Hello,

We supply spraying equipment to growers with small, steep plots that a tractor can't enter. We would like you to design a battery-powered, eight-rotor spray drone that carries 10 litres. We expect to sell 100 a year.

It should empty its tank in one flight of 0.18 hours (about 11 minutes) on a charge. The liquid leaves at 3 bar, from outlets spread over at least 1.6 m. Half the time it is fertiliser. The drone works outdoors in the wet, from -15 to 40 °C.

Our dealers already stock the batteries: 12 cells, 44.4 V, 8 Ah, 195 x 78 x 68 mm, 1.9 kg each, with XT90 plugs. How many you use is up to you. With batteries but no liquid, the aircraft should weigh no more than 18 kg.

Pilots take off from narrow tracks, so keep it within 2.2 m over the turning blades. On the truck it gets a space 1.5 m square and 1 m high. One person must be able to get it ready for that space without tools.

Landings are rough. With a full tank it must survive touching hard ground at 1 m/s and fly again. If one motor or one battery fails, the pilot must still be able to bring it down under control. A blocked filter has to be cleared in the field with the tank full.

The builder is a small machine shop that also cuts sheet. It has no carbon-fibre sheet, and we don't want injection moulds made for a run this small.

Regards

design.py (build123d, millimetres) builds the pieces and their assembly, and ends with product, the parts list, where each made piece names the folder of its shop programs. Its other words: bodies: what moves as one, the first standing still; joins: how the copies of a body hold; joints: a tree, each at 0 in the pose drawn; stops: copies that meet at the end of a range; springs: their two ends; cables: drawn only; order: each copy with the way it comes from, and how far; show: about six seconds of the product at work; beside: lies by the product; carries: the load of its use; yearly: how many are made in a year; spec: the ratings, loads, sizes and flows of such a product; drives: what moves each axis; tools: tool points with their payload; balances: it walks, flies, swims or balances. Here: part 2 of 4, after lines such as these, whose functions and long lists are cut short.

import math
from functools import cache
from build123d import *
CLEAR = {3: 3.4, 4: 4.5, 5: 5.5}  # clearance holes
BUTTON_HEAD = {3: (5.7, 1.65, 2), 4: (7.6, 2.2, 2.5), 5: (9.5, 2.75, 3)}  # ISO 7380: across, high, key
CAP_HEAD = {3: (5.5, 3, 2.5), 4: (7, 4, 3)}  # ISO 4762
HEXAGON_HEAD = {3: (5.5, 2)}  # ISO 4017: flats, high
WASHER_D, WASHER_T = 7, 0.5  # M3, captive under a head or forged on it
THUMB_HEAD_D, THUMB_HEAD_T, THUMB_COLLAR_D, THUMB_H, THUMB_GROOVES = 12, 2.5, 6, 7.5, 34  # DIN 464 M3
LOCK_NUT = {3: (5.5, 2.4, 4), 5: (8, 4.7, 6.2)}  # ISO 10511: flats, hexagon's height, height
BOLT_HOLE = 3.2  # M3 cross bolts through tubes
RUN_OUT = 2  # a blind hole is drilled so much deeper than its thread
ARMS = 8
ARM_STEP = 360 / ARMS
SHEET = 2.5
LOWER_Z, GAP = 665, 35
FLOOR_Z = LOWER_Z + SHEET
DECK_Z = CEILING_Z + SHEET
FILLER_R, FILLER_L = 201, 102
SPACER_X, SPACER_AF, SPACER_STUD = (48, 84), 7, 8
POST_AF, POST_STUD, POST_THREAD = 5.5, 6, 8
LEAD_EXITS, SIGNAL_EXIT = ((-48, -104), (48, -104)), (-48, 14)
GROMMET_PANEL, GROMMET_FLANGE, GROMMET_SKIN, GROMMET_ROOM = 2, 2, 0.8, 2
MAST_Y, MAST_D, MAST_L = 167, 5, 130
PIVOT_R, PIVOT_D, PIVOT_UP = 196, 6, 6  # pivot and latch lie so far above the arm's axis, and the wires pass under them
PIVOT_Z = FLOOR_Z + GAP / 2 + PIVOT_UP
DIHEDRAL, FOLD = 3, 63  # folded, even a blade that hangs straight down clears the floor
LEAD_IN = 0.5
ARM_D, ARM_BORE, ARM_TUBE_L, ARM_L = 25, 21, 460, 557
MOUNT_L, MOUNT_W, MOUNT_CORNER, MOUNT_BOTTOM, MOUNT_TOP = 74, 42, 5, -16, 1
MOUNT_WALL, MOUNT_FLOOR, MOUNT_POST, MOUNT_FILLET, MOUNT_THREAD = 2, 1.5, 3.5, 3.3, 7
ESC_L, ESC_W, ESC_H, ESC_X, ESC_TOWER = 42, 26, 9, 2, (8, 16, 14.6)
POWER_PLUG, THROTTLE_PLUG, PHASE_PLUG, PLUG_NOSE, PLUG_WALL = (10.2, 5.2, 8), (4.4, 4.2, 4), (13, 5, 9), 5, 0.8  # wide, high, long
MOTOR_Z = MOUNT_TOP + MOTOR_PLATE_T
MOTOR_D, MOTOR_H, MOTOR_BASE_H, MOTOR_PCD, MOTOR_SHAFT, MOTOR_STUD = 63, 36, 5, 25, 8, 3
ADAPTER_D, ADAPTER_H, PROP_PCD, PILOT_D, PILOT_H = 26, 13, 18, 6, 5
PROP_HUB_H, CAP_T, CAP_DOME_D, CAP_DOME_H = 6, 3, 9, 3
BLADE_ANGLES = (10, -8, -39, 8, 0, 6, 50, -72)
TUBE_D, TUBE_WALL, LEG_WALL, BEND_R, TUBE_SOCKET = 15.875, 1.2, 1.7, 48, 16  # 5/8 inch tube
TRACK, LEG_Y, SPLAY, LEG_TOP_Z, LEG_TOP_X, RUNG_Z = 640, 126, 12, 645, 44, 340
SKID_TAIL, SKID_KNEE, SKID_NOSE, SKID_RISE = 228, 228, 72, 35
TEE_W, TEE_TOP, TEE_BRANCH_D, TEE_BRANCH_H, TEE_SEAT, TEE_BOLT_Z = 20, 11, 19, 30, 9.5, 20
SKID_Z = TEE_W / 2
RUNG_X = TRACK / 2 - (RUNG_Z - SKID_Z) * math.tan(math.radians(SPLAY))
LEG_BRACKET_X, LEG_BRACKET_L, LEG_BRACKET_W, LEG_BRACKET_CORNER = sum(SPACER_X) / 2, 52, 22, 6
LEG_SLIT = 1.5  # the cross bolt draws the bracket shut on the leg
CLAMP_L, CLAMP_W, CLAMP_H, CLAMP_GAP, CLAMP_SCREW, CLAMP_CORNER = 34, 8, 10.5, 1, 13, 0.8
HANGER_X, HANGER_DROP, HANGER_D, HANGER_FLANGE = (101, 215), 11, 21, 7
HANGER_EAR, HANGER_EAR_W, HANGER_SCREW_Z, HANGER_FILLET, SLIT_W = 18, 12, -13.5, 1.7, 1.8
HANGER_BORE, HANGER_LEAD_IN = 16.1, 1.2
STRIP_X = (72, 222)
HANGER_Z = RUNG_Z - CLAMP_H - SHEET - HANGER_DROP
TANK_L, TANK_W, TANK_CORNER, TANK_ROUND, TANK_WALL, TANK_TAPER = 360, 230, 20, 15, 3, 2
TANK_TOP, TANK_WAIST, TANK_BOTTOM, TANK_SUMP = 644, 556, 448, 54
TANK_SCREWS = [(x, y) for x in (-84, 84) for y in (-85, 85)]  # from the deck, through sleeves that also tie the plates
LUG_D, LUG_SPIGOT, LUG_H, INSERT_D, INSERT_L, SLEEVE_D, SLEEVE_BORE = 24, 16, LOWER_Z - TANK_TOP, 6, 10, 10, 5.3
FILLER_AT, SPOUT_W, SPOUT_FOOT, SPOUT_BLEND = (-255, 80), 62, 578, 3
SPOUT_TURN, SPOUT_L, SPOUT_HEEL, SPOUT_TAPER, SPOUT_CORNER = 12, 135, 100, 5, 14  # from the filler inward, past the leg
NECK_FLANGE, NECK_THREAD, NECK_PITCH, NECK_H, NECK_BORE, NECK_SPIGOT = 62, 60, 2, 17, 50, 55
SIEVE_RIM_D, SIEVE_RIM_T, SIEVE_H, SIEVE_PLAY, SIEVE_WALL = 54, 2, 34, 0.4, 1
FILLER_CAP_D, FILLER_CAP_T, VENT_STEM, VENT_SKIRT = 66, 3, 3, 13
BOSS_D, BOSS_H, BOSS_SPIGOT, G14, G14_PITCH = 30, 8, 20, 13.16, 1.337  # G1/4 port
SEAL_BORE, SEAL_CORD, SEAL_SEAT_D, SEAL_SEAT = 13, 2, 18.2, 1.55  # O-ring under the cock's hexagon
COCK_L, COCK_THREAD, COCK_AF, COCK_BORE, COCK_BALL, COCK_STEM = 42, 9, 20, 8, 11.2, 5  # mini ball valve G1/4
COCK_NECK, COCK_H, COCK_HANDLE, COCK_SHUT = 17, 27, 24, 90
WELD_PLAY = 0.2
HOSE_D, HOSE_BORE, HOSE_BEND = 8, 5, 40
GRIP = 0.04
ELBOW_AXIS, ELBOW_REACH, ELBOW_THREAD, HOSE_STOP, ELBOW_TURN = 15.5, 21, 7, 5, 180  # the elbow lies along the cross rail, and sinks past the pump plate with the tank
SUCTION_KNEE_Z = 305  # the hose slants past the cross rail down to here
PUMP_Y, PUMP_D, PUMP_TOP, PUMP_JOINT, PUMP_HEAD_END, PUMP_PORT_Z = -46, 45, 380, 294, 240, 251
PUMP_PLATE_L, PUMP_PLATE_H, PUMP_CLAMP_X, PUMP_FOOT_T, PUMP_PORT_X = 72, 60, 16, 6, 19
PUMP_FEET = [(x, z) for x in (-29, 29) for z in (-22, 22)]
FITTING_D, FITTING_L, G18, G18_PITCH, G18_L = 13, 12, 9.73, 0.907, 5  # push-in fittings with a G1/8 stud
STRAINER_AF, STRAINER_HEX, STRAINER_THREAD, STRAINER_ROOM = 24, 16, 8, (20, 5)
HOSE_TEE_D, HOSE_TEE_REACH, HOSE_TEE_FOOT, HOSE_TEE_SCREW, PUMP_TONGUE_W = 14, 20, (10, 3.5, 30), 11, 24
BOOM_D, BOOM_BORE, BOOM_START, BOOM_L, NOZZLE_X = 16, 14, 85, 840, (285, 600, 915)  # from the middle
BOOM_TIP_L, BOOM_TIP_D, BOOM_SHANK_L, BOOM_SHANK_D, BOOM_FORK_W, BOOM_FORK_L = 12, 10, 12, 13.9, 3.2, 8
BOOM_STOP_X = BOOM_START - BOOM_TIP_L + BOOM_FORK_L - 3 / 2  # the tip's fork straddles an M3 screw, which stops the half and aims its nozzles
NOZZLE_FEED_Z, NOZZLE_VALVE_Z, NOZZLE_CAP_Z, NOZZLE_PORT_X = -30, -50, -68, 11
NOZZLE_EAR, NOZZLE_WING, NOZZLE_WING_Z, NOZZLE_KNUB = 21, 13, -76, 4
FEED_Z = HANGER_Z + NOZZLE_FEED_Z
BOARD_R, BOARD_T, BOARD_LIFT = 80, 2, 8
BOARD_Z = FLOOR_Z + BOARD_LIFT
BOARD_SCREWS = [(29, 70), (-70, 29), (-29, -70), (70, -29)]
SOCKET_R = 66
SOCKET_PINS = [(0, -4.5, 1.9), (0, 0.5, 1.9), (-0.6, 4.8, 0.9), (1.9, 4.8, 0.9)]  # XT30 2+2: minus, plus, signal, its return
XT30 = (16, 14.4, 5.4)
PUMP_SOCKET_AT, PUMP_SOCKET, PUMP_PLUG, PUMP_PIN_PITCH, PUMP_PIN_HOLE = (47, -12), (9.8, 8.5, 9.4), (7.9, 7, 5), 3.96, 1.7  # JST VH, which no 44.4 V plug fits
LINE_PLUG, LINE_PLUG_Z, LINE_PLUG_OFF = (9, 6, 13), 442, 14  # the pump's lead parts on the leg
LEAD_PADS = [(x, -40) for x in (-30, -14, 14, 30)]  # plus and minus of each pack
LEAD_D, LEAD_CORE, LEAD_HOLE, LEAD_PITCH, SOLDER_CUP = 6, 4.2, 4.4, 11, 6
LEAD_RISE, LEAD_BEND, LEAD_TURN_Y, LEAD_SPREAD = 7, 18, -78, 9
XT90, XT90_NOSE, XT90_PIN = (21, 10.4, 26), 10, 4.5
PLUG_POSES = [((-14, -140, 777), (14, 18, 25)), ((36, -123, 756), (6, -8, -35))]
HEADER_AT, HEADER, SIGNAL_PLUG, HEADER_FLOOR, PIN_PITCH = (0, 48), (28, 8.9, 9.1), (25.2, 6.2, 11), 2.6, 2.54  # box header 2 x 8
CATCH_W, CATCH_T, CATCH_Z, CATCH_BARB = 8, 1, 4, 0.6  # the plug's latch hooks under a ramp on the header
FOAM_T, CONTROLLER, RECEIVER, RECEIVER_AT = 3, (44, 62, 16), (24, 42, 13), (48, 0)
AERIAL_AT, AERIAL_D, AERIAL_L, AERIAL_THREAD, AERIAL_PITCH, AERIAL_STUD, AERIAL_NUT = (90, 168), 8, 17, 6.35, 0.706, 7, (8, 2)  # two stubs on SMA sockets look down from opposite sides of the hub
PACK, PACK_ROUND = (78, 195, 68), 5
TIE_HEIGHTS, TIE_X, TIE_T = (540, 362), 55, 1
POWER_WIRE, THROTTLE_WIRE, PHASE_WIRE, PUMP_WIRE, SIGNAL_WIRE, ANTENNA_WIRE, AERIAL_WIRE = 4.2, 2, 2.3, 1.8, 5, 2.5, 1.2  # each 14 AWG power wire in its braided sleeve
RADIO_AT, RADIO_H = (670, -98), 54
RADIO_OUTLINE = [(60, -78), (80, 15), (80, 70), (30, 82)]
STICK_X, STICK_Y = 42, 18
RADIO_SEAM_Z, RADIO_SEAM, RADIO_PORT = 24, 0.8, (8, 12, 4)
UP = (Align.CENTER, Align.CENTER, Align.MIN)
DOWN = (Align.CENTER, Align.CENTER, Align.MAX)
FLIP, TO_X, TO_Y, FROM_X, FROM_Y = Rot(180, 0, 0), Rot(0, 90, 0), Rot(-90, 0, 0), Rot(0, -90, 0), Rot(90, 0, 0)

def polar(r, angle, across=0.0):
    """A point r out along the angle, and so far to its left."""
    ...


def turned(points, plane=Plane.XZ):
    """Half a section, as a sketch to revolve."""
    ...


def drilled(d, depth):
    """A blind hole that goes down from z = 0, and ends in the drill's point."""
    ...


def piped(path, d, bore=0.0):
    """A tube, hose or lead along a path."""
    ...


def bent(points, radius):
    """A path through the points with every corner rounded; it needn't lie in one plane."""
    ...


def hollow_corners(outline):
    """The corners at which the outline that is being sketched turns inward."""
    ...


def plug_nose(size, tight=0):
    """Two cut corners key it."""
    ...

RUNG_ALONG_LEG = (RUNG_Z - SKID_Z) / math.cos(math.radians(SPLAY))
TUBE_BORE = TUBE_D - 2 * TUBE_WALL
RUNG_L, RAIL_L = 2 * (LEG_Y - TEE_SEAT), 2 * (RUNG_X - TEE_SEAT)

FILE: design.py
def skid(side):
    """Along y; its bolt holes lie square to the legs of its side."""
    with BuildPart() as tube:
        with BuildLine() as path:
            reach, rise = polar(SKID_NOSE, SKID_RISE)
            FilletPolyline((0, SKID_TAIL, 0), (0, -SKID_KNEE, 0), (0, -SKID_KNEE - reach, rise), radius=BEND_R)
        with BuildSketch(Plane.XZ.offset(-SKID_TAIL)):
            Circle(TUBE_D / 2)
            Circle(TUBE_BORE / 2, mode=Mode.SUBTRACT)
        sweep(path=path.line)
        with Locations((0, LEG_Y), (0, -LEG_Y)):
            Cylinder(BOLT_HOLE / 2, 2 * TUBE_D, rotation=(0, 90 - side * SPLAY, 0), mode=Mode.SUBTRACT)
    return tube.part


def make_left_skid():
    return skid(1)


def make_right_skid():
    return skid(-1)


def make_skid_plug():
    with BuildPart() as plug:
        revolve(turned([(0, 1.5), (TUBE_D / 2 - 1.5, 1.5), (TUBE_D / 2 - 0.4, 0.6), (TUBE_D / 2 - 0.4, 0), (TUBE_BORE / 2, 0), (TUBE_BORE / 2 + 0.2, -2), (TUBE_BORE / 2 + 0.2, -8), (TUBE_BORE / 2 - 1, -11), (4.5, -11), (4.5, 0), (0, 0)]), Axis.Z)
    return plug.part


def make_rung():
    """Along y. The end bolts lie square to the legs, the middle one upright."""
    with BuildPart() as rung:
        with BuildSketch(Plane.XZ):
            Circle(TUBE_D / 2)
            Circle(TUBE_BORE / 2, mode=Mode.SUBTRACT)
        extrude(amount=RUNG_L / 2, both=True)
        with Locations((0, LEG_Y - TEE_BOLT_Z), (0, TEE_BOLT_Z - LEG_Y)):
            Cylinder(BOLT_HOLE / 2, 2 * TUBE_D, rotation=(0, 90 - SPLAY, 0), mode=Mode.SUBTRACT)
        Cylinder(BOLT_HOLE / 2, 2 * TUBE_D, mode=Mode.SUBTRACT)
    return rung.part


def make_cross_rail():
    with BuildPart() as rail:
        with BuildSketch(Plane.YZ):
            Circle(TUBE_D / 2)
            Circle(TUBE_BORE / 2, mode=Mode.SUBTRACT)
        extrude(amount=RAIL_L / 2, both=True)
        with Locations((RUNG_X - TEE_BOLT_Z, 0), (TEE_BOLT_Z - RUNG_X, 0)):
            Cylinder(BOLT_HOLE / 2, 2 * TUBE_D, mode=Mode.SUBTRACT)
    return rail.part


def arch(width, height):
    """A half round about the origin that runs up straight to the height."""
    with BuildSketch() as shape:
        Circle(width / 2)
        Rectangle(width, height, align=(Align.CENTER, Align.MIN))
    return shape.sketch


def make_tee():
    """One tube runs through along y, the other ends in the branch along z. Both are bonded; on a leg, the run's cross hole only takes the adhesive."""
    with BuildPart() as tee:
        with BuildSketch(Plane.XZ):
            add(arch(TEE_W, TEE_TOP))
            Circle(TUBE_SOCKET / 2, mode=Mode.SUBTRACT)
        extrude(amount=TEE_W / 2, both=True)
        with Locations((0, 0, TEE_TOP)):
            Cylinder(TEE_BRANCH_D / 2, TEE_BRANCH_H - TEE_TOP, align=UP)
        with Locations((0, 0, TEE_BRANCH_H)):
            CounterSinkHole(TUBE_SOCKET / 2, TUBE_SOCKET / 2 + LEAD_IN, TEE_BRANCH_H - TEE_SEAT, 90)
        with Locations((0, 0, 0), (0, 0, TEE_BOLT_Z)):
            Cylinder(BOLT_HOLE / 2, 2 * TEE_W, rotation=(0, 90, 0), mode=Mode.SUBTRACT)
    return tee.part


LEG_BRACKET_H = LOWER_Z - LEG_TOP_Z
LEG_BRACKET_HOLES = [x - LEG_BRACKET_X for x in (SPACER_X[0], LEG_BRACKET_X, SPACER_X[1])]


def make_leg_bracket():
    with BuildPart() as bracket:
        with BuildSketch(Plane.YZ) as section:
            with Locations((0, LEG_BRACKET_H)):
                Rectangle(LEG_BRACKET_W, LEG_BRACKET_H + LEG_BRACKET_W / 2, align=(Align.CENTER, Align.MAX))
            fillet(section.vertices().group_by(Axis.Y)[0], LEG_BRACKET_CORNER)
            Circle(TUBE_SOCKET / 2, mode=Mode.SUBTRACT)
            Rectangle(LEG_BRACKET_W, LEG_SLIT, align=(Align.MIN, Align.CENTER), mode=Mode.SUBTRACT)
        extrude(amount=LEG_BRACKET_L / 2, both=True)
        with Locations(*[(x, 0) for x in LEG_BRACKET_HOLES]):  # two hub spacers, and the leg's cross bolt between them
            Cylinder(4 / 2, LEG_BRACKET_H, align=UP, mode=Mode.SUBTRACT)
        Cylinder(CLEAR[4] / 2, LEG_BRACKET_W, align=DOWN, mode=Mode.SUBTRACT)
    return bracket.part


def clamp_outline():
    with BuildSketch() as outline:
        with Locations((0, CLAMP_GAP / 2)):
            Rectangle(CLAMP_L, CLAMP_H - CLAMP_GAP / 2, align=(Align.CENTER, Align.MIN))
        fillet(outline.vertices(), CLAMP_CORNER)
        Circle(TUBE_D / 2, mode=Mode.SUBTRACT)
    return outline.sketch


@cache
def make_rail_clamp():
    """Half a clamp: the tube lies along z, its flat back looks toward +y."""
    with BuildPart() as clamp:
        extrude(clamp_outline(), amount=CLAMP_W / 2, both=True)
        with GridLocations(2 * CLAMP_SCREW, 0, 2, 1):
            Cylinder(CLEAR[3] / 2, 3 * CLAMP_H, rotation=(90, 0, 0), mode=Mode.SUBTRACT)
    return clamp.part


def hanger_outline():
    with BuildSketch() as outline:
        Circle(HANGER_D / 2)
        with Locations((0, HANGER_DROP)):
            Rectangle(CLAMP_L, HANGER_FLANGE, align=(Align.CENTER, Align.MAX))
        Rectangle(HANGER_EAR_W, HANGER_EAR, align=(Align.CENTER, Align.MAX))
        fillet(hollow_corners(outline), HANGER_FILLET)
    return outline.sketch


def make_boom_hanger():
    """A slit collar for the boom's tube, which lies along z."""
    with BuildPart() as hanger:
        with BuildSketch():
            add(hanger_outline())
            Circle(HANGER_BORE / 2, mode=Mode.SUBTRACT)
        extrude(amount=CLAMP_W / 2, both=True)
        chamfer(hanger.edges().filter_by(GeomType.CIRCLE).filter_by(lambda edge: abs(edge.radius - HANGER_BORE / 2) < 0.01), HANGER_LEAD_IN)
        Box(SLIT_W, 2 * HANGER_EAR, CLAMP_W, align=(Align.CENTER, Align.MAX, Align.CENTER), mode=Mode.SUBTRACT)
        with GridLocations(2 * CLAMP_SCREW, 0, 2, 1):
            Cylinder(3 / 2, 3 * HANGER_DROP, rotation=(90, 0, 0), mode=Mode.SUBTRACT)
        with Locations(Pos(0, HANGER_SCREW_Z) * TO_X):
            Cylinder(CLEAR[3] / 2, HANGER_EAR_W, align=UP, mode=Mode.SUBTRACT)
            Cylinder(3 / 2, HANGER_EAR_W, align=DOWN, mode=Mode.SUBTRACT)
    return hanger.part


def make_hanger_strip():
    """x counts from the middle of the rail."""
    with BuildPart() as strip:
        with BuildSketch():
            with Locations((STRIP_X[0], 0)):
                RectangleRounded(STRIP_X[1] - STRIP_X[0], CLAMP_L, 3, align=(Align.MIN, Align.CENTER))
            with Locations(*[(x, y) for x in HANGER_X for y in (-CLAMP_SCREW, CLAMP_SCREW)]):
                Circle(CLEAR[3] / 2, mode=Mode.SUBTRACT)
            with Locations((BOOM_STOP_X, 0)):
                Circle(BOLT_HOLE / 2, mode=Mode.SUBTRACT)
        extrude(amount=SHEET)
    return strip.part


HOSE_TEE_SCREWS = [(0, FEED_Z - RUNG_Z + side * HOSE_TEE_SCREW) for side in (1, -1)]


def make_pump_plate():
    """A tongue under it carries the hose tee."""
    with BuildPart() as plate:
        with BuildSketch() as outline:
            Rectangle(PUMP_PLATE_L, PUMP_PLATE_H)
            Rectangle(PUMP_TONGUE_W, RUNG_Z - FEED_Z + HOSE_TEE_SCREW + 7, align=(Align.CENTER, Align.MAX))
            fillet(outline.vertices(), 6)
            with GridLocations(2 * PUMP_CLAMP_X, 2 * CLAMP_SCREW, 2, 2):
                Circle(CLEAR[3] / 2, mode=Mode.SUBTRACT)
            with Locations(*PUMP_FEET, *HOSE_TEE_SCREWS):
                Circle(CLEAR[3] / 2, mode=Mode.SUBTRACT)
        extrude(amount=SHEET)
    return plate.part


# ================================================================ tank and plumbing
TANK_H = TANK_TOP - TANK_BOTTOM


@cache
def tank_body(inset=0):
    """The tank's outside, or with an inset its room, hanging from z = 0: tapered sides over a pyramid floor, and a spout for the filler."""
    length, width = TANK_L - 2 * TANK_ROUND, TANK_W - 2 * TANK_ROUND
    levels = [(TANK_ROUND - TANK_H, TANK_SUMP, TANK_SUMP, 4), (TANK_WAIST - TANK_TOP, length - 2 * TANK_TAPER, width - 2 * TANK_TAPER, TANK_CORNER), (-TANK_ROUND, length, width, TANK_CORNER)]
    with BuildPart() as bowl:
        for z, a, b, corner in levels:
            with BuildSketch(Plane.XY.offset(z)) as level:
                Rectangle(a, b)
                chamfer(level.vertices(), corner)
        loft(ruled=True)
        offset(amount=TANK_ROUND - inset, kind=Kind.ARC)
    along_spout = Pos(*FILLER_AT) * Rot(0, 0, -SPOUT_TURN)
    with BuildPart() as spout:
        for z, tip, wide in ((SPOUT_FOOT - TANK_TOP, SPOUT_HEEL, SPOUT_W - 2 * SPOUT_TAPER), (-TANK_ROUND, -SPOUT_W / 2, SPOUT_W)):
            with BuildSketch(Plane(along_spout).offset(z)) as level:
                with Locations((SPOUT_L, 0)):
                    Rectangle(SPOUT_L - tip, wide, align=(Align.MAX, Align.CENTER))
                chamfer(level.vertices().group_by(Axis.X)[0], SPOUT_CORNER)
        loft(ruled=True)
        offset(amount=TANK_ROUND - inset, kind=Kind.ARC)
    with BuildPart() as body:
        add([bowl.part, spout.part])
        crotch = body.edges().sort_by_distance((along_spout * Pos(SPOUT_L / 2 + TANK_ROUND + inset, inset - SPOUT_W / 2 - TANK_ROUND, -2 * TANK_ROUND)).position)[0]
        fillet(crotch, SPOUT_BLEND + inset)
    return body.part


def make_tank():
    with BuildPart() as tank:
        add(tank_body())
        add(tank_body(TANK_WALL), mode=Mode.SUBTRACT)
        with Locations(*TANK_SCREWS):
            Hole(LUG_SPIGOT / 2, 2 * TANK_WALL)
        with Locations(FILLER_AT):
            Hole(NECK_SPIGOT / 2, 2 * TANK_WALL)
        with Locations((0, 0, -TANK_H)):
            Cylinder(BOSS_SPIGOT / 2, 3 * TANK_WALL, mode=Mode.SUBTRACT)
    return tank.part


NECK_RELIEF = NECK_THREAD / 2 - 1.4
NECK_PROFILE = [(NECK_RELIEF, NECK_H), (NECK_THREAD / 2, NECK_H - 1.4), (NECK_THREAD / 2, TANK_WALL + 4), (NECK_RELIEF, TANK_WALL + 4), (NECK_RELIEF, TANK_WALL), (NECK_FLANGE / 2, TANK_WALL),
                (NECK_FLANGE / 2, 0), ((NECK_SPIGOT - WELD_PLAY) / 2, 0), ((NECK_SPIGOT - WELD_PLAY) / 2, LEAD_IN - TANK_WALL), ((NECK_SPIGOT - WELD_PLAY) / 2 - LEAD_IN, -TANK_WALL)]
BOSS_PROFILE = [((BOSS_SPIGOT - WELD_PLAY) / 2 - LEAD_IN, TANK_WALL), ((BOSS_SPIGOT - WELD_PLAY) / 2, TANK_WALL - LEAD_IN), ((BOSS_SPIGOT - WELD_PLAY) / 2, 0), (BOSS_D / 2, 0), (BOSS_D / 2, -BOSS_H)]
LUG_PROFILE = [(LUG_D / 2, LUG_H), (LUG_D / 2, 0), ((LUG_SPIGOT - WELD_PLAY) / 2, 0), ((LUG_SPIGOT - WELD_PLAY) / 2, LEAD_IN - TANK_WALL), ((LUG_SPIGOT - WELD_PLAY) / 2 - LEAD_IN, -TANK_WALL)]
SIEVE_SEAT = [((SIEVE_RIM_D + SIEVE_PLAY) / 2, NECK_H), ((SIEVE_RIM_D + SIEVE_PLAY) / 2, NECK_H - SIEVE_RIM_T), (NECK_BORE / 2, NECK_H - SIEVE_RIM_T)]
SEAL_RECESS = [(SEAL_SEAT_D / 2, -BOSS_H), (SEAL_SEAT_D / 2, SEAL_SEAT - BOSS_H)]


def make_filler_neck():
    with BuildPart() as neck:
        revolve(turned([*SIEVE_SEAT[::-1], *NECK_PROFILE, (NECK_BORE / 2, -TANK_WALL)]), Axis.Z)
    return neck.part


def make_filler_sieve():
    """A basket that hangs in the neck by its rim."""
    outer, inner = (NECK_BORE - SIEVE_PLAY) / 2, (NECK_BORE - SIEVE_PLAY) / 2 - SIEVE_WALL
    with BuildPart() as sieve:
        revolve(turned([(inner, 0), (SIEVE_RIM_D / 2, 0), (SIEVE_RIM_D / 2, -SIEVE_RIM_T), (outer, -SIEVE_RIM_T), (outer - 2, -SIEVE_H), (0, -SIEVE_H), (0, SIEVE_WALL - SIEVE_H),
                        (inner - 2, SIEVE_WALL - SIEVE_H)]), Axis.Z)
        with Locations((0, 0, -SIEVE_H)), PolarLocations(outer - 7, 8):
            Box(16, 6, SIEVE_H / 2, align=UP, mode=Mode.SUBTRACT)
    return sieve.part


def make_filler_cap():
    with BuildPart() as cap:
        with Locations((0, 0, TANK_WALL + 1.5)):
            Cylinder(FILLER_CAP_D / 2, NECK_H + FILLER_CAP_T - TANK_WALL - 1.5, align=UP)
        fillet(cap.edges().group_by(Axis.Z)[-1], 2)
        Cylinder(NECK_THREAD / 2, NECK_H, align=UP, mode=Mode.SUBTRACT)
        with PolarLocations(FILLER_CAP_D / 2 + 0.8, 20):  # finger flutes
            Cylinder(2, NECK_H, align=UP, mode=Mode.SUBTRACT)
        Hole(VENT_STEM / 2)
        with PolarLocations(VENT_SKIRT / 2 - 2.5, 2):  # air holes over the valve's skirt
            Hole(0.75)
    return cap.part


def make_vent_valve():
    """An umbrella under the cap's air holes: it lets air in, and the liquid presses it shut."""
    stem, top = VENT_STEM / 2, NECK_H + FILLER_CAP_T
    with BuildPart() as valve:
        revolve(turned([(0, NECK_H - 1.5), (VENT_SKIRT / 2, NECK_H - 0.5), (VENT_SKIRT / 2, NECK_H), (stem, NECK_H), (stem, top), (stem + 0.6, top), (stem, top + 1), (0, top + 1)]), Axis.Z)
    return valve.part


def make_outlet_boss():
    with BuildPart() as boss:
        revolve(turned([(G14 / 2, TANK_WALL), *BOSS_PROFILE, *SEAL_RECESS, (G14 / 2, SEAL_SEAT - BOSS_H)]), Axis.Z)
    return boss.part


def make_cock_body():
    """Mini ball valve: the male end points to +z, and the stem to +y."""
    shoulder = COCK_L / 2 - COCK_THREAD
    with BuildPart() as body:
        Cylinder(COCK_AF / 2 - 0.5, 2 * shoulder)
        Cylinder(G14 / 2, COCK_L / 2, align=UP)
        chamfer(body.edges().group_by(Axis.Z)[-1], 0.8)
        for z, high in ((shoulder, -5), (-COCK_L / 2, COCK_THREAD + 2)):
            with BuildSketch(Plane.XY.offset(z)):
                RegularPolygon(COCK_AF / 2, 6, major_radius=False)
            extrude(amount=high)
        with Locations(TO_Y):
            Cylinder(COCK_STEM / 2 + 2.5, COCK_NECK - 0.3, align=UP)
            Cylinder(COCK_STEM / 2 + 0.1, COCK_H, align=UP, mode=Mode.SUBTRACT)
        Hole(COCK_BORE / 2)
        with Locations((0, 0, -COCK_L / 2)):
            Cylinder(G14 / 2, COCK_THREAD, align=UP, mode=Mode.SUBTRACT)
        Sphere(COCK_BALL / 2 + 0.15, mode=Mode.SUBTRACT)
    return body.part


def make_cock_handle():
    """With its stem and ball, open."""
    with BuildPart() as handle:
        Sphere(COCK_BALL / 2)
        with Locations(TO_Y):
            Cylinder(COCK_STEM / 2, COCK_NECK, align=UP)
        Hole(COCK_BORE / 2)
        with BuildSketch(Plane.XZ.offset(-COCK_H)):
            Circle(COCK_STEM / 2 + 2.5)
            SlotOverall(COCK_HANDLE, 5.5, rotation=90)
        extrude(amount=COCK_H - COCK_NECK)
    return handle.part


def make_strainer():
    """It hangs under the cock, and so comes off for cleaning with the tank full."""
    with BuildPart() as strainer:
        with BuildSketch():
            RegularPolygon(STRAINER_AF / 2, 6, major_radius=False)
        extrude(amount=-STRAINER_HEX)
        Cylinder(G14 / 2, STRAINER_THREAD, align=UP)
        Hole(COCK_BORE / 2)
        with Locations((0, 0, -1.5)):
            Cylinder(STRAINER_ROOM[0] / 2, STRAINER_ROOM[1], align=DOWN, mode=Mode.SUBTRACT)
        with Locations((0, 0, -STRAINER_HEX)):
            Cylinder(G14 / 2, ELBOW_THREAD + 1, align=UP, mode=Mode.SUBTRACT)
    return strainer.part


def make_tank_lug():
    """A blind boss that is welded into the tank's roof, so that no screw reaches the liquid."""
    with BuildPart() as lug:
        revolve(turned([(0, LUG_H), *LUG_PROFILE, (0, -TANK_WALL)]), Axis.Z)
        with Locations((0, 0, LUG_H)):
            add(drilled(INSERT_D, INSERT_L + RUN_OUT), mode=Mode.SUBTRACT)
    return lug.part


def sleeve(d, bore, length):
    with BuildPart() as ring:
        Cylinder(d / 2, length, align=DOWN)
        Hole(bore / 2)
    return ring.part


def make_outlet_elbow():
    """Push-in elbow G1/4: the thread points to -z, the hose goes in from +x."""
    with BuildPart() as elbow:
        with BuildSketch():
            RegularPolygon(8, 6, major_radius=False)
        extrude(amount=5.5)
        Cylinder(G14 / 2, ELBOW_THREAD, align=DOWN)
        Cylinder(7, ELBOW_AXIS + 3, align=UP)
        with Locations(Pos(-7.5, 0, ELBOW_AXIS) * TO_X):
            Cylinder(7.5, ELBOW_REACH + 7.5, align=UP)
        with Locations((0, 0, ELBOW_AXIS)):
            Cylinder(HOSE_BORE / 2, 2 * ELBOW_AXIS, align=DOWN, mode=Mode.SUBTRACT)
        with Locations(Pos(-3, 0, ELBOW_AXIS) * TO_X):
            Cylinder(HOSE_BORE / 2 + 0.3, ELBOW_REACH, align=UP, mode=Mode.SUBTRACT)
        with Locations(Pos(HOSE_STOP, 0, ELBOW_AXIS) * TO_X):
            Cylinder((HOSE_D - GRIP) / 2, ELBOW_REACH, align=UP, mode=Mode.SUBTRACT)
        with Locations(Pos(ELBOW_REACH, 0, ELBOW_AXIS) * TO_X):
            add(make_fitting_collar(), mode=Mode.SUBTRACT)
    return elbow.part


@cache
def make_fitting():
    """The brass body of a push-in fitting for 8 mm hose, along z."""
    with BuildPart() as fitting:
        with BuildSketch():
            RegularPolygon(FITTING_D / 2 + 0.1, 6, major_radius=False)
        extrude(amount=4)
        Cylinder(FITTING_D / 2, FITTING_L, align=UP)
        Cylinder(G18 / 2, G18_L, align=DOWN)
        Hole(HOSE_BORE / 2)
        Cylinder((HOSE_D - GRIP) / 2, FITTING_L, align=UP, mode=Mode.SUBTRACT)
        with Locations((0, 0, FITTING_L)):
            add(make_fitting_collar(), mode=Mode.SUBTRACT)
    return fitting.part


@cache
def make_fitting_collar():
    """The release collar; its collet is captive in the fitting's mouth, which lies at z = 0."""
    with BuildPart() as collar:
        revolve(turned([(HOSE_D / 2, -5), (5.6, -5), (5.6, -3), (4.8, -3), (4.8, 1), (6, 1), (6, 2.5), (HOSE_D / 2, 2.5)]), Axis.Z)
    return collar.part


COCK = Pos(0, 0, TANK_BOTTOM - BOSS_H + COCK_THREAD - COCK_L / 2)
STRAINER = COCK * Pos(0, 0, -COCK_L / 2)
ELBOW = STRAINER * Pos(0, 0, -STRAINER_HEX) * Rot(0, 0, ELBOW_TURN) * FLIP

SUCTION_PATH = bent([*((ELBOW * Pos(x, 0, ELBOW_AXIS)).position for x in (HOSE_STOP, ELBOW_REACH + HOSE_BEND + 6)),
                     Vector(-2 * HOSE_BEND, PUMP_Y, SUCTION_KNEE_Z), *(Vector(-x, PUMP_Y, PUMP_PORT_Z) for x in (2 * HOSE_BEND, PUMP_PORT_X))], HOSE_BEND)


def make_suction_hose():
    return piped(SUCTION_PATH, HOSE_D, HOSE_BORE)


def make_pump_motor():
    """The motor's can with its magnets, in the rubber-footed cradle; the pump's axis is z."""
    rim, plate = PUMP_D / 2, -PUMP_Y - CLAMP_H - SHEET
    with BuildPart() as motor:
        with Locations((0, plate - PUMP_FOOT_T, RUNG_Z)):
            Box(PUMP_PLATE_L - 4, 3, PUMP_PLATE_H - 4, align=(Align.CENTER, Align.MIN, Align.CENTER))
            Box(PUMP_D / 2 + 6, plate - PUMP_FOOT_T - 10, PUMP_PLATE_H - 10, align=(Align.CENTER, Align.MAX, Align.CENTER))
        with BuildSketch(Plane.XZ.offset(-plate)), Locations((0, RUNG_Z)), Locations(*PUMP_FEET):
            Circle(4.5)
        extrude(amount=PUMP_FOOT_T)
        with Locations((0, 0, PUMP_JOINT)):
            Cylinder(rim, PUMP_TOP - PUMP_JOINT - 2, align=UP)
            Cylinder(rim - 6, PUMP_TOP - PUMP_JOINT - 2, align=UP, mode=Mode.SUBTRACT)
        with BuildSketch(Plane.XZ.offset(-plate)), Locations((0, RUNG_Z)), Locations(*PUMP_FEET):
            Circle(CLEAR[3] / 2)
        extrude(amount=PUMP_FOOT_T, mode=Mode.SUBTRACT)
    return motor.part


def make_pump_end_shield():
    with BuildPart() as shield:
        revolve(turned([(2.03, PUMP_TOP - 2), (PUMP_D / 2, PUMP_TOP - 2), (PUMP_D / 2 - 1, PUMP_TOP), (7, PUMP_TOP), (6, PUMP_TOP + 3), (0, PUMP_TOP + 3), (0, PUMP_TOP + 1.5), (2.03, PUMP_TOP + 1.5)]), Axis.Z)
    return shield.part


def make_pump_armature():
    with BuildPart() as armature:
        revolve(turned([(0, PUMP_TOP + 1), (2, PUMP_TOP + 1), (2, PUMP_TOP - 2.1), (6, PUMP_TOP - 2.1), (6, PUMP_TOP - 16), (PUMP_D / 2 - 6.5, PUMP_TOP - 20), (PUMP_D / 2 - 6.5, PUMP_JOINT + 10),
                        (4, PUMP_JOINT + 6), (4, PUMP_JOINT + 0.1), (2, PUMP_JOINT + 0.1), (2, PUMP_JOINT - 10), (0, PUMP_JOINT - 10)]), Axis.Z)
        with Locations((1.5, 0, PUMP_JOINT - 8)):  # the eccentric with its bearing
            Cylinder(9, 8, align=DOWN)
    return armature.part


def pressure_switch():
    """It stands out from the head's end; the cap hooks behind its rim."""
    with BuildPart() as switch:
        with Locations((0, 0, PUMP_HEAD_END)):
            Box(16, 12, 7, align=DOWN)
        with Locations((0, 0, PUMP_HEAD_END - 7)):
            Box(19, 15, 3, align=UP)
    return switch.part


def make_pump_head():
    rim = PUMP_D / 2
    with BuildPart() as head:
        revolve(turned([(2.03, PUMP_JOINT), (rim, PUMP_JOINT), (rim, PUMP_JOINT - 6), (rim - 3, PUMP_JOINT - 9), (rim - 3, PUMP_JOINT - 24), (rim - 1, PUMP_JOINT - 26), (rim - 1, PUMP_JOINT - 33),
                        (rim - 5, PUMP_JOINT - 35), (rim - 5, PUMP_HEAD_END), (0, PUMP_HEAD_END), (0, PUMP_PORT_Z - 1), (11, PUMP_PORT_Z - 1), (11, PUMP_JOINT - 28), (15, PUMP_JOINT - 28),
                        (15, PUMP_JOINT - 6), (2.03, PUMP_JOINT - 6)]), Axis.Z)
        with Locations((0, 0, PUMP_JOINT - 1)), PolarLocations(rim - 1, 4, 45):  # screw lugs
            Cylinder(4, 31, align=DOWN)
        for side in (TO_X, FROM_X):
            with Locations(Pos(0, 0, PUMP_PORT_Z) * side):
                with Locations((0, 0, 12)):
                    Cylinder(7.5, PUMP_PORT_X - 12, align=UP)
                Cylinder(HOSE_BORE / 2, PUMP_PORT_X, align=UP, mode=Mode.SUBTRACT)
                with Locations((0, 0, PUMP_PORT_X)):
                    Cylinder(G18 / 2, G18_L + 1, align=DOWN, mode=Mode.SUBTRACT)
        add(pressure_switch())
    return head.part


def make_pump_diaphragm():
    with BuildPart() as diaphragm:
        revolve(turned([(0, PUMP_JOINT - 28), (15, PUMP_JOINT - 28), (15, PUMP_JOINT - 26), (7, PUMP_JOINT - 26), (4, PUMP_JOINT - 16.3), (0, PUMP_JOINT - 16.3)]), Axis.Z)
    return diaphragm.part


def make_pump_switch_cap():
    with BuildPart() as cap:
        with Locations((0, 0, PUMP_HEAD_END)):
            Box(26, 22, 10, align=DOWN)
        fillet(cap.edges().filter_by(Axis.Z), 6)
        fillet(cap.edges().group_by(Axis.Z)[0], 2)
        add(pressure_switch(), mode=Mode.SUBTRACT)
    return cap.part


# ================================================================ boom
def make_boom_tube():
    with BuildPart() as tube:
        with BuildSketch(Plane.YZ):
            Circle(BOOM_D / 2)
            Circle(BOOM_BORE / 2, mode=Mode.SUBTRACT)
        extrude(amount=BOOM_L)
    return tube.part


BOOM_TIP_PROFILE = [(BOOM_SHANK_D / 2 - LEAD_IN, BOOM_SHANK_L), (BOOM_SHANK_D / 2, BOOM_SHANK_L - LEAD_IN), (BOOM_SHANK_D / 2, 0), (BOOM_D / 2, 0), (BOOM_D / 2, -1), (BOOM_TIP_D / 2, -BOOM_TIP_L)]


def make_boom_tip():
    """It is bonded into the tube's inner end, along z. Its cone finds both hangers, and its fork the stop screw."""
    with BuildPart() as tip:
        revolve(turned([(0, BOOM_SHANK_L), *BOOM_TIP_PROFILE, (0, -BOOM_TIP_L)]), Axis.Z)
        with Locations((0, 0, -BOOM_TIP_L)):
            Box(BOOM_FORK_W, 2 * BOOM_D, BOOM_FORK_L, align=UP, mode=Mode.SUBTRACT)
        chamfer(tip.edges().group_by(Axis.Z)[0].filter_by(Axis.Y), 2 * LEAD_IN)
    return tip.part


def make_nozzle_body():
    """It hangs from the boom, which lies along x; the anti-drip valve looks toward -y."""
    with BuildPart() as nozzle:
        with BuildSketch(Plane.YZ):
            Circle(14)
            SlotCenterToCenter(2 * NOZZLE_EAR, 2 * NOZZLE_KNUB)
        extrude(amount=8.5, both=True)
        Cylinder(8, -NOZZLE_CAP_Z, align=DOWN)
        with Locations(Pos(0, 0, NOZZLE_FEED_Z) * TO_X):
            Cylinder(7.5, 2 * NOZZLE_PORT_X)
        with Locations(Pos(0, 0, NOZZLE_VALVE_Z) * FROM_Y):
            Cylinder(7, 14, align=UP)
            with Locations((0, 0, 13)):
                Cone(13, 11, 25, align=UP)
        with Locations(TO_X):
            Cylinder(BOOM_D / 2, 30, mode=Mode.SUBTRACT)
        with Locations(Pos(0, 0, NOZZLE_FEED_Z) * TO_X):
            Cylinder(HOSE_BORE / 2, 30, mode=Mode.SUBTRACT)
        for side in (TO_X, FROM_X):
            with Locations(Pos(0, 0, NOZZLE_FEED_Z) * side * Pos(0, 0, NOZZLE_PORT_X)):
                Cylinder(G18 / 2, G18_L + 1, align=DOWN, mode=Mode.SUBTRACT)
        with Locations((0, 0, NOZZLE_FEED_Z)):
            Cylinder(2, -NOZZLE_CAP_Z, align=DOWN, mode=Mode.SUBTRACT)
    return nozzle.part


def make_nozzle_cap():
    with BuildPart() as cap:
        revolve(turned([(2, NOZZLE_CAP_Z), (11, NOZZLE_CAP_Z), (12, NOZZLE_CAP_Z - 2), (12, NOZZLE_CAP_Z - 16), (6, NOZZLE_CAP_Z - 21), (4, NOZZLE_CAP_Z - 25), (0.5, NOZZLE_CAP_Z - 25),
                        (0.5, NOZZLE_CAP_Z - 23), (2, NOZZLE_CAP_Z - 21)]), Axis.Z)
        with BuildSketch(Plane.YZ), GridLocations(2 * NOZZLE_WING, 0, 2, 1), Locations((0, NOZZLE_WING_Z)):
            Circle(NOZZLE_KNUB)
        extrude(amount=2.5, both=True)
    return cap.part


def make_nozzle_valve_cap():
    with BuildPart() as cap:
        Cone(9.5, 6, 18, align=UP)
        fillet(cap.edges().group_by(Axis.Z)[-1], 3)
    return cap.part


def straight_hose(length):
    with BuildPart() as hose:
        Cylinder(HOSE_D / 2, length, align=UP)
        Hole(HOSE_BORE / 2)
    return hose.part


BOOM_HOSE_L, FEED_HOSE_L = NOZZLE_X[1] - NOZZLE_X[0] - 2 * NOZZLE_PORT_X, NOZZLE_X[0] - NOZZLE_PORT_X - HOSE_STOP
LOOP_X, LOOP_Y = 2 * HOSE_BEND + 5, HOSE_BEND + 22
DELIVERY_PATH = bent([Vector(PUMP_PORT_X, PUMP_Y, PUMP_PORT_Z), Vector(LOOP_X, PUMP_Y, PUMP_PORT_Z), Vector(LOOP_X, LOOP_Y, (PUMP_PORT_Z + FEED_Z) / 2),
                      Vector(0, LOOP_Y, FEED_Z), Vector(0, HOSE_STOP, FEED_Z)], HOSE_BEND)


def make_boom_hose():
    return straight_hose(BOOM_HOSE_L)


def make_feed_hose():
    return straight_hose(FEED_HOSE_L)


def make_pump_hose():
    """From the pump's outlet in a loop under the boom, and from behind into the tee between its halves."""
    return piped(DELIVERY_PATH, HOSE_D, HOSE_BORE)


HOSE_TEE_PORTS = [way * Pos(0, 0, HOSE_TEE_REACH) for way in (TO_X, FROM_X, TO_Y)]

def make_hose_tee():
    """Push-in tee on a foot: the run lies along x, the branch along +y."""
    with BuildPart() as tee:
        with Locations((0, -CLAMP_H)):
            Box(*HOSE_TEE_FOOT, align=(Align.CENTER, Align.MIN, Align.CENTER))
            Box(HOSE_TEE_FOOT[0], CLAMP_H, HOSE_TEE_FOOT[0], align=(Align.CENTER, Align.MIN, Align.CENTER))
        with Locations(*HOSE_TEE_PORTS):
            Cylinder(HOSE_TEE_D / 2, HOSE_TEE_REACH, align=DOWN)
            Cylinder(HOSE_BORE / 2, HOSE_TEE_REACH, align=DOWN, mode=Mode.SUBTRACT)
            Cylinder((HOSE_D - GRIP) / 2, HOSE_TEE_REACH - HOSE_STOP, align=DOWN, mode=Mode.SUBTRACT)
            add(make_fitting_collar(), mode=Mode.SUBTRACT)
        with Locations(FROM_Y), GridLocations(0, 2 * HOSE_TEE_SCREW, 1, 2):
            Cylinder(CLEAR[3] / 2, CLAMP_H, align=UP, mode=Mode.SUBTRACT)
    return tee.part


def make_end_plug():
    """It shuts the last nozzle's second port."""
    with BuildPart() as plug:
        Cylinder(7, 3, align=UP)
        Cylinder(G18 / 2, G18_L, align=DOWN)
        with BuildSketch(Plane.XY.offset(3)):
            RegularPolygon(2.5, 6, major_radius=False)
        extrude(amount=-4, mode=Mode.SUBTRACT)
    return plug.part


# ================================================================ electrics
SOCKETS = [Rot(0, 0, k * ARM_STEP) * Pos(SOCKET_R, 0) for k in range(ARMS)]


def make_power_board():
    with BuildPart() as board:
        with BuildSketch():
            RegularPolygon(BOARD_R, ARMS, major_radius=False, rotation=ARM_STEP / 2)
            with Locations(*BOARD_SCREWS):
                Circle(BOLT_HOLE / 2, mode=Mode.SUBTRACT)
            with Locations(*LEAD_PADS):
                Circle(LEAD_HOLE / 2, mode=Mode.SUBTRACT)
            for x, y, d in SOCKET_PINS:
                with Locations(*SOCKETS), Locations((x, y)):
                    Circle(d / 2, mode=Mode.SUBTRACT)
            with Locations(HEADER_AT), GridLocations(PIN_PITCH, PIN_PITCH, 8, 2):
                Circle(0.5, mode=Mode.SUBTRACT)
            with Locations(PUMP_SOCKET_AT), GridLocations(PUMP_PIN_PITCH, 0, 2, 1):
                Circle(PUMP_PIN_HOLE / 2, mode=Mode.SUBTRACT)
        extrude(amount=BOARD_T)
    return board.part


def signal_nose(tight=0):
    """One rib keys it."""
    with BuildSketch() as nose:
        Rectangle(SIGNAL_PLUG[0] + tight, SIGNAL_PLUG[1] + tight)
        Rectangle(4, HEADER[1] / 2, align=(Align.CENTER, Align.MAX))
    return nose.sketch


def make_signal_header():
    with BuildPart() as header:
        Box(*HEADER, align=UP)
        with BuildSketch(Plane.XY.offset(HEADER_FLOOR)):
            add(signal_nose())
        extrude(amount=HEADER[2], mode=Mode.SUBTRACT)
        with GridLocations(PIN_PITCH, PIN_PITCH, 8, 2):
            Cylinder(0.4, BOARD_T + 1, align=DOWN)
        with BuildSketch(Plane.YZ), Locations((HEADER[1] / 2, CATCH_Z)):  # the latch's ramp
            Polygon((0, 0), (CATCH_BARB, 0), (0, 4 * CATCH_BARB), align=None)
        extrude(amount=CATCH_W / 2, both=True)
    return header.part


def make_signal_plug():
    with BuildPart() as plug:
        extrude(signal_nose(GRIP), amount=SIGNAL_PLUG[2])
        wall, top, hook = HEADER[1] / 2 + 0.1, SIGNAL_PLUG[2], CATCH_Z - HEADER_FLOOR - 0.1
        arm = wall + CATCH_BARB
        with BuildSketch(Plane.YZ):  # the latch
            Polygon((0, top), (0, top - CATCH_T), (arm, top - CATCH_T), (arm, hook), (wall, hook), (arm, hook - 2), (arm + CATCH_T, hook - 2), (arm + CATCH_T, top), align=None)
        extrude(amount=CATCH_W / 2, both=True)
    return plug.part


def make_pump_socket():
    """It stands upright, under the hatch."""
    with BuildPart() as socket:
        Box(*PUMP_SOCKET, align=UP)
        with BuildSketch(Plane.XY.offset(PUMP_SOCKET[2])):
            add(plug_nose(PUMP_PLUG))
        extrude(amount=-PLUG_NOSE, mode=Mode.SUBTRACT)
        with GridLocations(PUMP_PIN_PITCH, 0, 2, 1):
            Cylinder(PUMP_PIN_HOLE / 2 - 0.1, BOARD_T + 1, align=DOWN)
    return socket.part


def make_line_socket():
    with BuildPart() as socket:
        Box(*LINE_PLUG, align=DOWN)
        extrude(plug_nose(LINE_PLUG), amount=-PLUG_NOSE, mode=Mode.SUBTRACT)
    return socket.part


def make_aerial():
    """A stub on a bulkhead socket, whose thread points to +z."""
    with BuildPart() as aerial:
        Cylinder(AERIAL_D / 2 + 1, AERIAL_NUT[1], align=DOWN)
        Cylinder(AERIAL_D / 2, AERIAL_L, align=DOWN)
        fillet(aerial.edges().group_by(Axis.Z)[0], AERIAL_D / 4)
        Cylinder(AERIAL_THREAD / 2, AERIAL_STUD, align=UP)
    return aerial.part


def make_aerial_nut():
    with BuildPart() as nut:
        with BuildSketch():
            RegularPolygon(AERIAL_NUT[0] / 2, 6, major_radius=False)
            Circle(AERIAL_THREAD / 2, mode=Mode.SUBTRACT)
        extrude(amount=AERIAL_NUT[1])
    return nut.part


def make_board_socket():
    """XT30 2+2, lying on the board with its mouth toward +x; two cut corners key it."""
    length, width, height = XT30
    with BuildPart() as socket:
        with Locations((-2, 0)):
            Box(length, width, height, align=(Align.MIN, Align.CENTER, Align.MIN))
        with BuildSketch(Plane.YZ.offset(length - 2)):
            add(xt30_nose())
        extrude(amount=-7, mode=Mode.SUBTRACT)
        for x, y, d in SOCKET_PINS:
            with Locations((x, y)):
                Cylinder(d / 2 - 0.1, BOARD_T + 1, align=DOWN)
    return socket.part


def xt30_nose(tight=0):
    with BuildSketch() as nose:
        with Locations((0, XT30[2] / 2)):
            Rectangle(XT30[1] - 1.6 + tight, XT30[2] - 1.6 + tight)
        chamfer(nose.vertices().group_by(Axis.X)[0], 1.2)
    return nose.sketch


def make_board_plug():
    length, width, height = XT30
    with BuildPart() as plug:
        with Locations((length - 2, 0)):
            Box(10, width, height, align=(Align.MIN, Align.CENTER, Align.MIN))
        with BuildSketch(Plane.YZ.offset(length - 2)):
            add(xt30_nose(GRIP))
        extrude(amount=-7)
    return plug.part


def xt90_outline(inset=0):
    """Two cut corners key it."""
    with BuildSketch() as outline:
        Rectangle(XT90[0] - 2 * inset, XT90[1] - 2 * inset)
        chamfer(outline.vertices().group_by(Axis.X)[-1], 3 - 0.6 * inset)
    return outline.sketch


def make_pack_plug():
    """XT90: the leads enter at z = 0, the shroud opens toward +z."""
    with BuildPart() as plug:
        extrude(xt90_outline(), amount=XT90[2])
        with BuildSketch(Plane.XY.offset(XT90[2])):
            add(xt90_outline(1))
            with GridLocations(LEAD_PITCH, 0, 2, 1):
                Circle(XT90_PIN / 2, mode=Mode.SUBTRACT)
        extrude(amount=-XT90_NOSE, mode=Mode.SUBTRACT)
        with GridLocations(LEAD_PITCH, 0, 2, 1):  # solder cups
            Cylinder(LEAD_HOLE / 2, SOLDER_CUP, align=UP, mode=Mode.SUBTRACT)
    return plug.part


def make_pack_socket():
    """XT90: the pack's leads enter at z = 0, the nose points to +z."""
    with BuildPart() as socket:
        extrude(xt90_outline(), amount=XT90[2] - XT90_NOSE)
        with BuildSketch(Plane.XY.offset(XT90[2])):
            add(xt90_outline(1 - GRIP / 2))
            with GridLocations(LEAD_PITCH, 0, 2, 1):
                Circle(XT90_PIN / 2, mode=Mode.SUBTRACT)
        extrude(amount=-XT90_NOSE)
    return socket.part


PLUGS = [Location(*pose) for pose in PLUG_POSES]


def battery_lead(number):
    """Its bare end is hooked through the board; it lies along the board, and rises through its grommet to the plug."""
    side, way = number // 2, 1 if number % 2 else -1
    up, (x, y) = Vector(0, 0, 1), LEAD_EXITS[side]
    pad = Vector(*LEAD_PADS[number], BOARD_Z + BOARD_T + LEAD_RISE)
    under, hole = (Vector(x + way * LEAD_SPREAD / 2, y, z) for z in (pad.Z, DECK_Z + 3))
    corners = [Vector(pad.X, LEAD_TURN_Y, pad.Z), under] if number in (1, 2) else [under]
    out, end = (corners[0] - pad).normalized(), PLUGS[side] * Pos(way * LEAD_PITCH / 2, 0, 0)
    with BuildLine() as path:
        add(bent([pad + out * LEAD_D, *corners, hole], LEAD_BEND))
        Bezier(hole, hole + up * 24, end.position - Plane(end).z_dir * 22, end.position)
    with BuildPart() as lead:
        add(piped(path.wire(), LEAD_D))
        add(piped(bent([pad - up * (LEAD_RISE + BOARD_T + 1), pad, pad + out * (LEAD_D + 2)], LEAD_CORE), LEAD_CORE))
        with Locations(end):
            Cylinder(LEAD_CORE / 2, SOLDER_CUP, align=UP)
    return lead.part


def grommet(size, wires, panel=GROMMET_PANEL):
    """The sheet lies under z = 0. The skin is pierced tight for each wire (x, y, d), and keeps the rain out.

    A plug is passed through the sheet's bare hole; the grommet is slit, laid round the lead behind it, and shut again with sealant.
    """
    hole, bore, rim = (d / 2 for d in size)
    top, bottom = GROMMET_FLANGE, -panel - GROMMET_FLANGE
    with BuildPart() as ring:
        revolve(turned([(0, top), (rim, top), (rim, 0), (hole, 0), (hole, -panel), (rim, -panel), (rim, bottom), (bore, bottom), (bore, top - GROMMET_SKIN), (0, top - GROMMET_SKIN)]), Axis.Z)
        fillet(ring.edges().filter_by(GeomType.CIRCLE).group_by(SortBy.RADIUS)[-1], 0.4 * GROMMET_FLANGE)
        for x, y, d in wires:
            with Locations((x, y)):
                Hole(0.47 * d)
    return ring.part


PACK_PIERCINGS = [(side * LEAD_SPREAD / 2, 0, LEAD_D) for side in (1, -1)]
PUMP_PIERCINGS = [(side * (PUMP_WIRE / 2 + 0.1), 0, PUMP_WIRE) for side in (1, -1)]
TRAY_PIERCINGS = [(0, 0, SIGNAL_WIRE), (SIGNAL_WIRE, -SIGNAL_WIRE, AERIAL_WIRE), (0, -SIGNAL_WIRE - 1, AERIAL_WIRE)]


def case(size, corner=4):
    """A cased unit or a pad, standing on z = 0."""
    with BuildPart() as block:
        with BuildSketch():
            RectangleRounded(*size[:2], corner)
        extrude(amount=size[2])
    return block.part


def make_flight_controller():
    with BuildPart() as unit:
        add(case(CONTROLLER))
        chamfer(unit.edges().group_by(Axis.Z)[-1], 1.5)
        with BuildSketch(Plane.XY.offset(CONTROLLER[2])):  # the arrow points to the nose
            Triangle(a=12, b=14, c=14, rotation=180)
        extrude(amount=-0.5, mode=Mode.SUBTRACT)
    return unit.part


def make_controller_pad():
    return case((*CONTROLLER[:2], FOAM_T))


def make_receiver():
    return case(RECEIVER, 2)


def make_pack():
    with BuildPart() as pack:
        Box(*PACK, align=UP)
        fillet(pack.edges(), PACK_ROUND)
    return pack.part


TIE_WIRE_R, MAST_WIRE_R = (TUBE_D + PUMP_WIRE) / 2 + 0.1, (MAST_D + ANTENNA_WIRE) / 2 + 0.1


def cable_tie(width, tube, wire, wires):
    """Round a tube along z, with so many wires on its -y side."""
    with BuildPart() as tie:
        for grow, mode in ((TIE_T, Mode.ADD), (0, Mode.SUBTRACT)):
            with BuildSketch():
                Circle(tube / 2 + grow)
                RectangleRounded(wires * (wire + 0.4) + 2 * grow, tube / 2 + wire + 0.3 + grow, wire / 2 + grow, align=(Align.CENTER, Align.MAX))
            extrude(amount=width / 2, both=True, mode=mode)
        with Locations((tube / 2 + 0.6, 0)):
            Box(width + 0.4, width + 1.4, width + 2, align=(Align.MIN, Align.CENTER, Align.CENTER))
    return tie.part


# ================================================================ radio; its top edge looks toward +y
def radio_plan(size):
    with BuildSketch() as plan:
        Polygon(*RADIO_OUTLINE, *[(-x, y) for x, y in RADIO_OUTLINE[::-1]], align=None)
        fillet(plan.vertices(), 18)
        scale(by=size, about=(0, 0, 0))
    return plan.sketch


@cache
def radio_body():
    with BuildPart() as body:
        for z, size in ((0, 0.86), (8, 0.96), (24, 1), (42, 0.98), (RADIO_H, 0.88)):
            with BuildSketch(Plane.XY.offset(z)):
                add(radio_plan(size))
        loft()
    return body.part


def radio_panel():
    """The dark panel round both sticks."""
    with BuildSketch() as panel:
        with Locations((0, STICK_Y + 8)):
            RectangleRounded(2 * STICK_X + 40, 46, 14)
        with GridLocations(2 * STICK_X, 0, 2, 1), Locations((0, STICK_Y - 2)):
            Ellipse(23, 28)
    return panel.sketch


def radio_front():
    """The part of the case that the silver front takes."""
    with BuildPart() as front:
        with BuildSketch(Plane.XY.offset(RADIO_H - 16)):
            with Locations((0, -46)):
                Rectangle(200, 150, align=(Align.CENTER, Align.MIN))
                RectangleRounded(108, 56, 12, mode=Mode.SUBTRACT)
            add(radio_panel(), mode=Mode.SUBTRACT)
        extrude(amount=20)
    return front.part


def make_radio_case():
    with BuildPart() as radio:
        add(radio_body())
        add(radio_front(), mode=Mode.SUBTRACT)
        with Locations((0, STICK_Y, RADIO_H)), GridLocations(2 * STICK_X, 0, 2, 1):  # the sticks' wells
            Cone(13, 19, 6, align=DOWN, mode=Mode.SUBTRACT)
        with Locations((44, -42, RADIO_H - 6)):  # menu dial
            Cylinder(10, 9, align=UP)
        with Locations((-46, -42, RADIO_H - 6)), GridLocations(0, 16, 1, 2):  # keys
            Box(8, 12, 8, align=UP)
        with Locations((0, STICK_Y, RADIO_H - 1)):  # power switch, and a trim on each side of it
            Box(9, 12, 4, align=UP)
            with GridLocations(34, 0, 2, 1):
                Box(4, 12, 4, align=UP)
        with BuildSketch(Plane.XY.offset(RADIO_SEAM_Z)):  # the seam between the case's halves
            add(radio_plan(1.1))
            add(radio_plan(0.99), mode=Mode.SUBTRACT)
        extrude(amount=RADIO_SEAM, mode=Mode.SUBTRACT)
        with Locations((0, RADIO_OUTLINE[0][1], RADIO_SEAM_Z + 2 * RADIO_PORT[2])):  # USB port
            Box(*RADIO_PORT, mode=Mode.SUBTRACT)
    return radio.part


def make_radio_front():
    with BuildPart() as front:
        add(radio_body())
        add(radio_front(), mode=Mode.INTERSECT)
    return front.part


def make_radio_screen():
    return case((66, 42, 1.5), 3)


def make_radio_stick():
    with BuildPart() as stick:
        revolve(turned([(0, 0), (2, 0), (2, 16), (4, 17), (4, 32), (0, 33)]), Axis.Z)
    return stick.part


def make_radio_switch():
    with BuildPart() as lever:
        revolve(turned([(0, 0), (4, 0), (4, 4), (1.5, 4), (2.4, 22), (0, 23)]), Axis.Z)
    return lever.part


def make_radio_knob():
    with BuildPart() as knob:
        Cone(6.5, 5.5, 11, align=UP)
        fillet(knob.edges().group_by(Axis.Z)[-1], 1.5)
    return knob.part


RADIO_END = RADIO_OUTLINE[-1][1]


def make_radio_aerial():
    with BuildLine() as path:
        FilletPolyline((0, RADIO_END, 30), (0, RADIO_END + 48, 44), (76, RADIO_END + 58, 48), radius=6)
    with BuildPart() as aerial:
        add(piped(path.wire(), 8.5))
        add(radio_body(), mode=Mode.SUBTRACT)
    return aerial.part


def make_radio_handle():
    with BuildLine() as path:
        FilletPolyline((-40, RADIO_END - 6, 20), (-40, RADIO_END + 28, 12), (40, RADIO_END + 28, 12), (40, RADIO_END - 6, 20), radius=10)
    with BuildPart() as handle:
        add(piped(path.wire(), 4))
        add(radio_body(), mode=Mode.SUBTRACT)
    return handle.part


# ================================================================ standard fasteners
@cache
def screw(d, length, head=None):
    """Button head ISO 7380, or with head = "cap" a socket cap screw ISO 4762."""
    across, high, key = (CAP_HEAD if head else BUTTON_HEAD)[d]
    with BuildPart() as fastener:
        with BuildSketch(Plane.XZ):
            with BuildLine():
                Polyline((0, high), (0, -length), (d / 2 - 0.35, -length), (d / 2, 0.35 - length), (d / 2, 0), (across / 2, 0), (across / 2, 0.9 * high if head else 0.15 * high))
                if head:
                    Polyline((across / 2, 0.9 * high), (0.45 * across, high), (0, high))
                else:
                    RadiusArc((across / 2, 0.15 * high), (0.62 * key, high), -0.62 * across)
                    Line((0.62 * key, high), (0, high))
            make_face()
        revolve(axis=Axis.Z)
        with BuildSketch(Plane.XY.offset(high)):
            RegularPolygon(key / 2, 6, major_radius=False)
        extrude(amount=-0.55 * high, mode=Mode.SUBTRACT)
    return fastener.part


def hexagon_screw(d, length):
    """With a captive washer, ISO 10644; the length counts from under the head."""
    flats, high = HEXAGON_HEAD[d]
    with BuildPart() as fastener:
        with BuildSketch(Plane.XY.offset(WASHER_T)):
            RegularPolygon(flats / 2, 6, major_radius=False)
        extrude(amount=high)
        Cylinder(WASHER_D / 2, WASHER_T, align=UP)
        Cylinder(d / 2, length - WASHER_T, align=DOWN)
        chamfer(fastener.edges().group_by(Axis.Z)[0], 0.35)
    return fastener.part


def flanged_screw(d, length):
    """ISO 7380-2."""
    with BuildPart() as fastener:
        add(screw(d, length))
        Cylinder(WASHER_D / 2, WASHER_T, align=UP)
    return fastener.part


def thumb_screw(d, length):
    with BuildPart() as fastener:
        with BuildSketch(Plane.XY.offset(THUMB_H)):
            Circle(THUMB_HEAD_D / 2)
            with PolarLocations(THUMB_HEAD_D / 2, THUMB_GROOVES):
                Rectangle(0.6, 0.6, rotation=45, mode=Mode.SUBTRACT)
        extrude(amount=-THUMB_HEAD_T)
        Cylinder(THUMB_COLLAR_D / 2, THUMB_H, align=UP)
        Cylinder(d / 2, length, align=DOWN)
        chamfer(fastener.edges().group_by(Axis.Z)[0], 0.35)
    return fastener.part


def dowel_pin(d, length, wall=0):
    """A dowel, or with a wall a slotted spring pin as it sits in its hole."""
    with BuildPart() as dowel:
        Cylinder(d / 2, length, align=UP)
        chamfer(dowel.edges().filter_by(GeomType.CIRCLE), d / 10)
        if wall:
            Hole(d / 2 - wall)
            Box(wall / 2, d, length, align=(Align.CENTER, Align.MIN, Align.MIN), mode=Mode.SUBTRACT)
    return dowel.part


@cache
def plain_nut(d):
    flats, body, _ = LOCK_NUT[d]
    with BuildPart() as nut:
        with BuildSketch():
            RegularPolygon(flats / 2, 6, major_radius=False)
        extrude(amount=body)
        Hole(d / 2)
    return nut.part


@cache
def lock_nut(d):
    flats, _, high = LOCK_NUT[d]
    with BuildPart() as nut:
        add(plain_nut(d))
        Cylinder(0.47 * flats, high, align=UP)
        Hole(d / 2)
    return nut.part


def make_pivot_washer():
    with BuildPart() as washer:
        Cylinder(5, 1, align=UP)
        Hole(5.3 / 2)
    return washer.part


@cache
def standoff(d, flats, length, stud=0):
    with BuildPart() as post:
        with BuildSketch():
            RegularPolygon(flats / 2, 6, major_radius=False)
        extrude(amount=length)
        with Locations((0, 0, length)):
            Hole(d / 2, min(POST_THREAD, length - 2))
        Cylinder(d / 2, stud or POST_THREAD, align=DOWN if stud else UP, mode=Mode.ADD if stud else Mode.SUBTRACT)
    return post.part


# ================================================================ where everything stands
ROOTS = [Rot(0, 0, k * ARM_STEP) * Pos(PIVOT_R, 0, PIVOT_Z) for k in range(ARMS)]
PIVOTS = [root * Rot(0, -DIHEDRAL, 0) for root in ROOTS]
BEAMS = [pivot * Pos(0, 0, -PIVOT_UP) for pivot in PIVOTS]
TIPS = [beam * Pos(ARM_L, 0, 0) for beam in BEAMS]
ESCS = [tip * Pos(ESC_X, 0, MOUNT_BOTTOM + MOUNT_FLOOR) for tip in TIPS]
MOTORS = [tip * Pos(0, 0, MOTOR_Z) for tip in TIPS]
BELLS = [motor * Rot(0, 0, BLADE_ANGLES[k] - k * ARM_STEP) for k, motor in enumerate(MOTORS)]
ADAPTERS = [bell * Pos(0, 0, MOTOR_H) for bell in BELLS]
PROPELLERS = [adapter * Pos(0, 0, ADAPTER_H) for adapter in ADAPTERS]
CAPS = [propeller * Pos(0, 0, PROP_HUB_H) for propeller in PROPELLERS]
SIDES = [Rot(0, 0, 0), Rot(0, 0, 180)]
LEGS = [side * Pos(TRACK / 2, y, SKID_Z) * Rot(0, -SPLAY, 0) for side in SIDES for y in (-LEG_Y, LEG_Y)]
SKIDS = [Pos(side * TRACK / 2, 0, SKID_Z) for side in (1, -1)]
TEES = [*LEGS,
        *(leg * Pos(0, 0, RUNG_ALONG_LEG) * (FROM_Y if k % 2 else TO_Y) for k, leg in enumerate(LEGS)),
        *(side * Pos(RUNG_X, 0, RUNG_Z) * FROM_X for side in SIDES)]
THROUGH_RUN, THROUGH_BRANCH = (TEE_W / 2, 0), (TEE_BRANCH_D / 2, TEE_BOLT_Z)
TEE_BOLTS = [(k, bolt) for k in range(len(TEES)) for bolt in (THROUGH_RUN, THROUGH_BRANCH) if bolt == THROUGH_BRANCH or k // len(LEGS) != 1]
LEG_BRACKETS = [side * Pos(LEG_BRACKET_X, y, LEG_TOP_Z) for side in SIDES for y in (-LEG_Y, LEG_Y)]
ON_RAIL = Rot(90, 90, 0)  # z along the rail, y upward
FILLERS = [Rot(0, 0, (k + 0.5) * ARM_STEP) * Pos(FILLER_R, 0, FLOOR_Z + GAP / 2) * ON_RAIL for k in range(ARMS)]
STATIONS = [Pos(side * x, 0, RUNG_Z) * ON_RAIL for side in (1, -1) for x in HANGER_X]
HANGERS = [station * Pos(0, HANGER_Z - RUNG_Z, 0) for station in STATIONS]
PUMP_STATIONS = [Pos(side * PUMP_CLAMP_X, 0, RUNG_Z) * ON_RAIL * Rot(0, 0, 90) for side in (1, -1)]
PUMP = Pos(0, PUMP_Y, 0)
PUMP_PORTS = [PUMP * Pos(0, 0, PUMP_PORT_Z) * way * Pos(0, 0, PUMP_PORT_X) for way in (FROM_X, TO_X)]
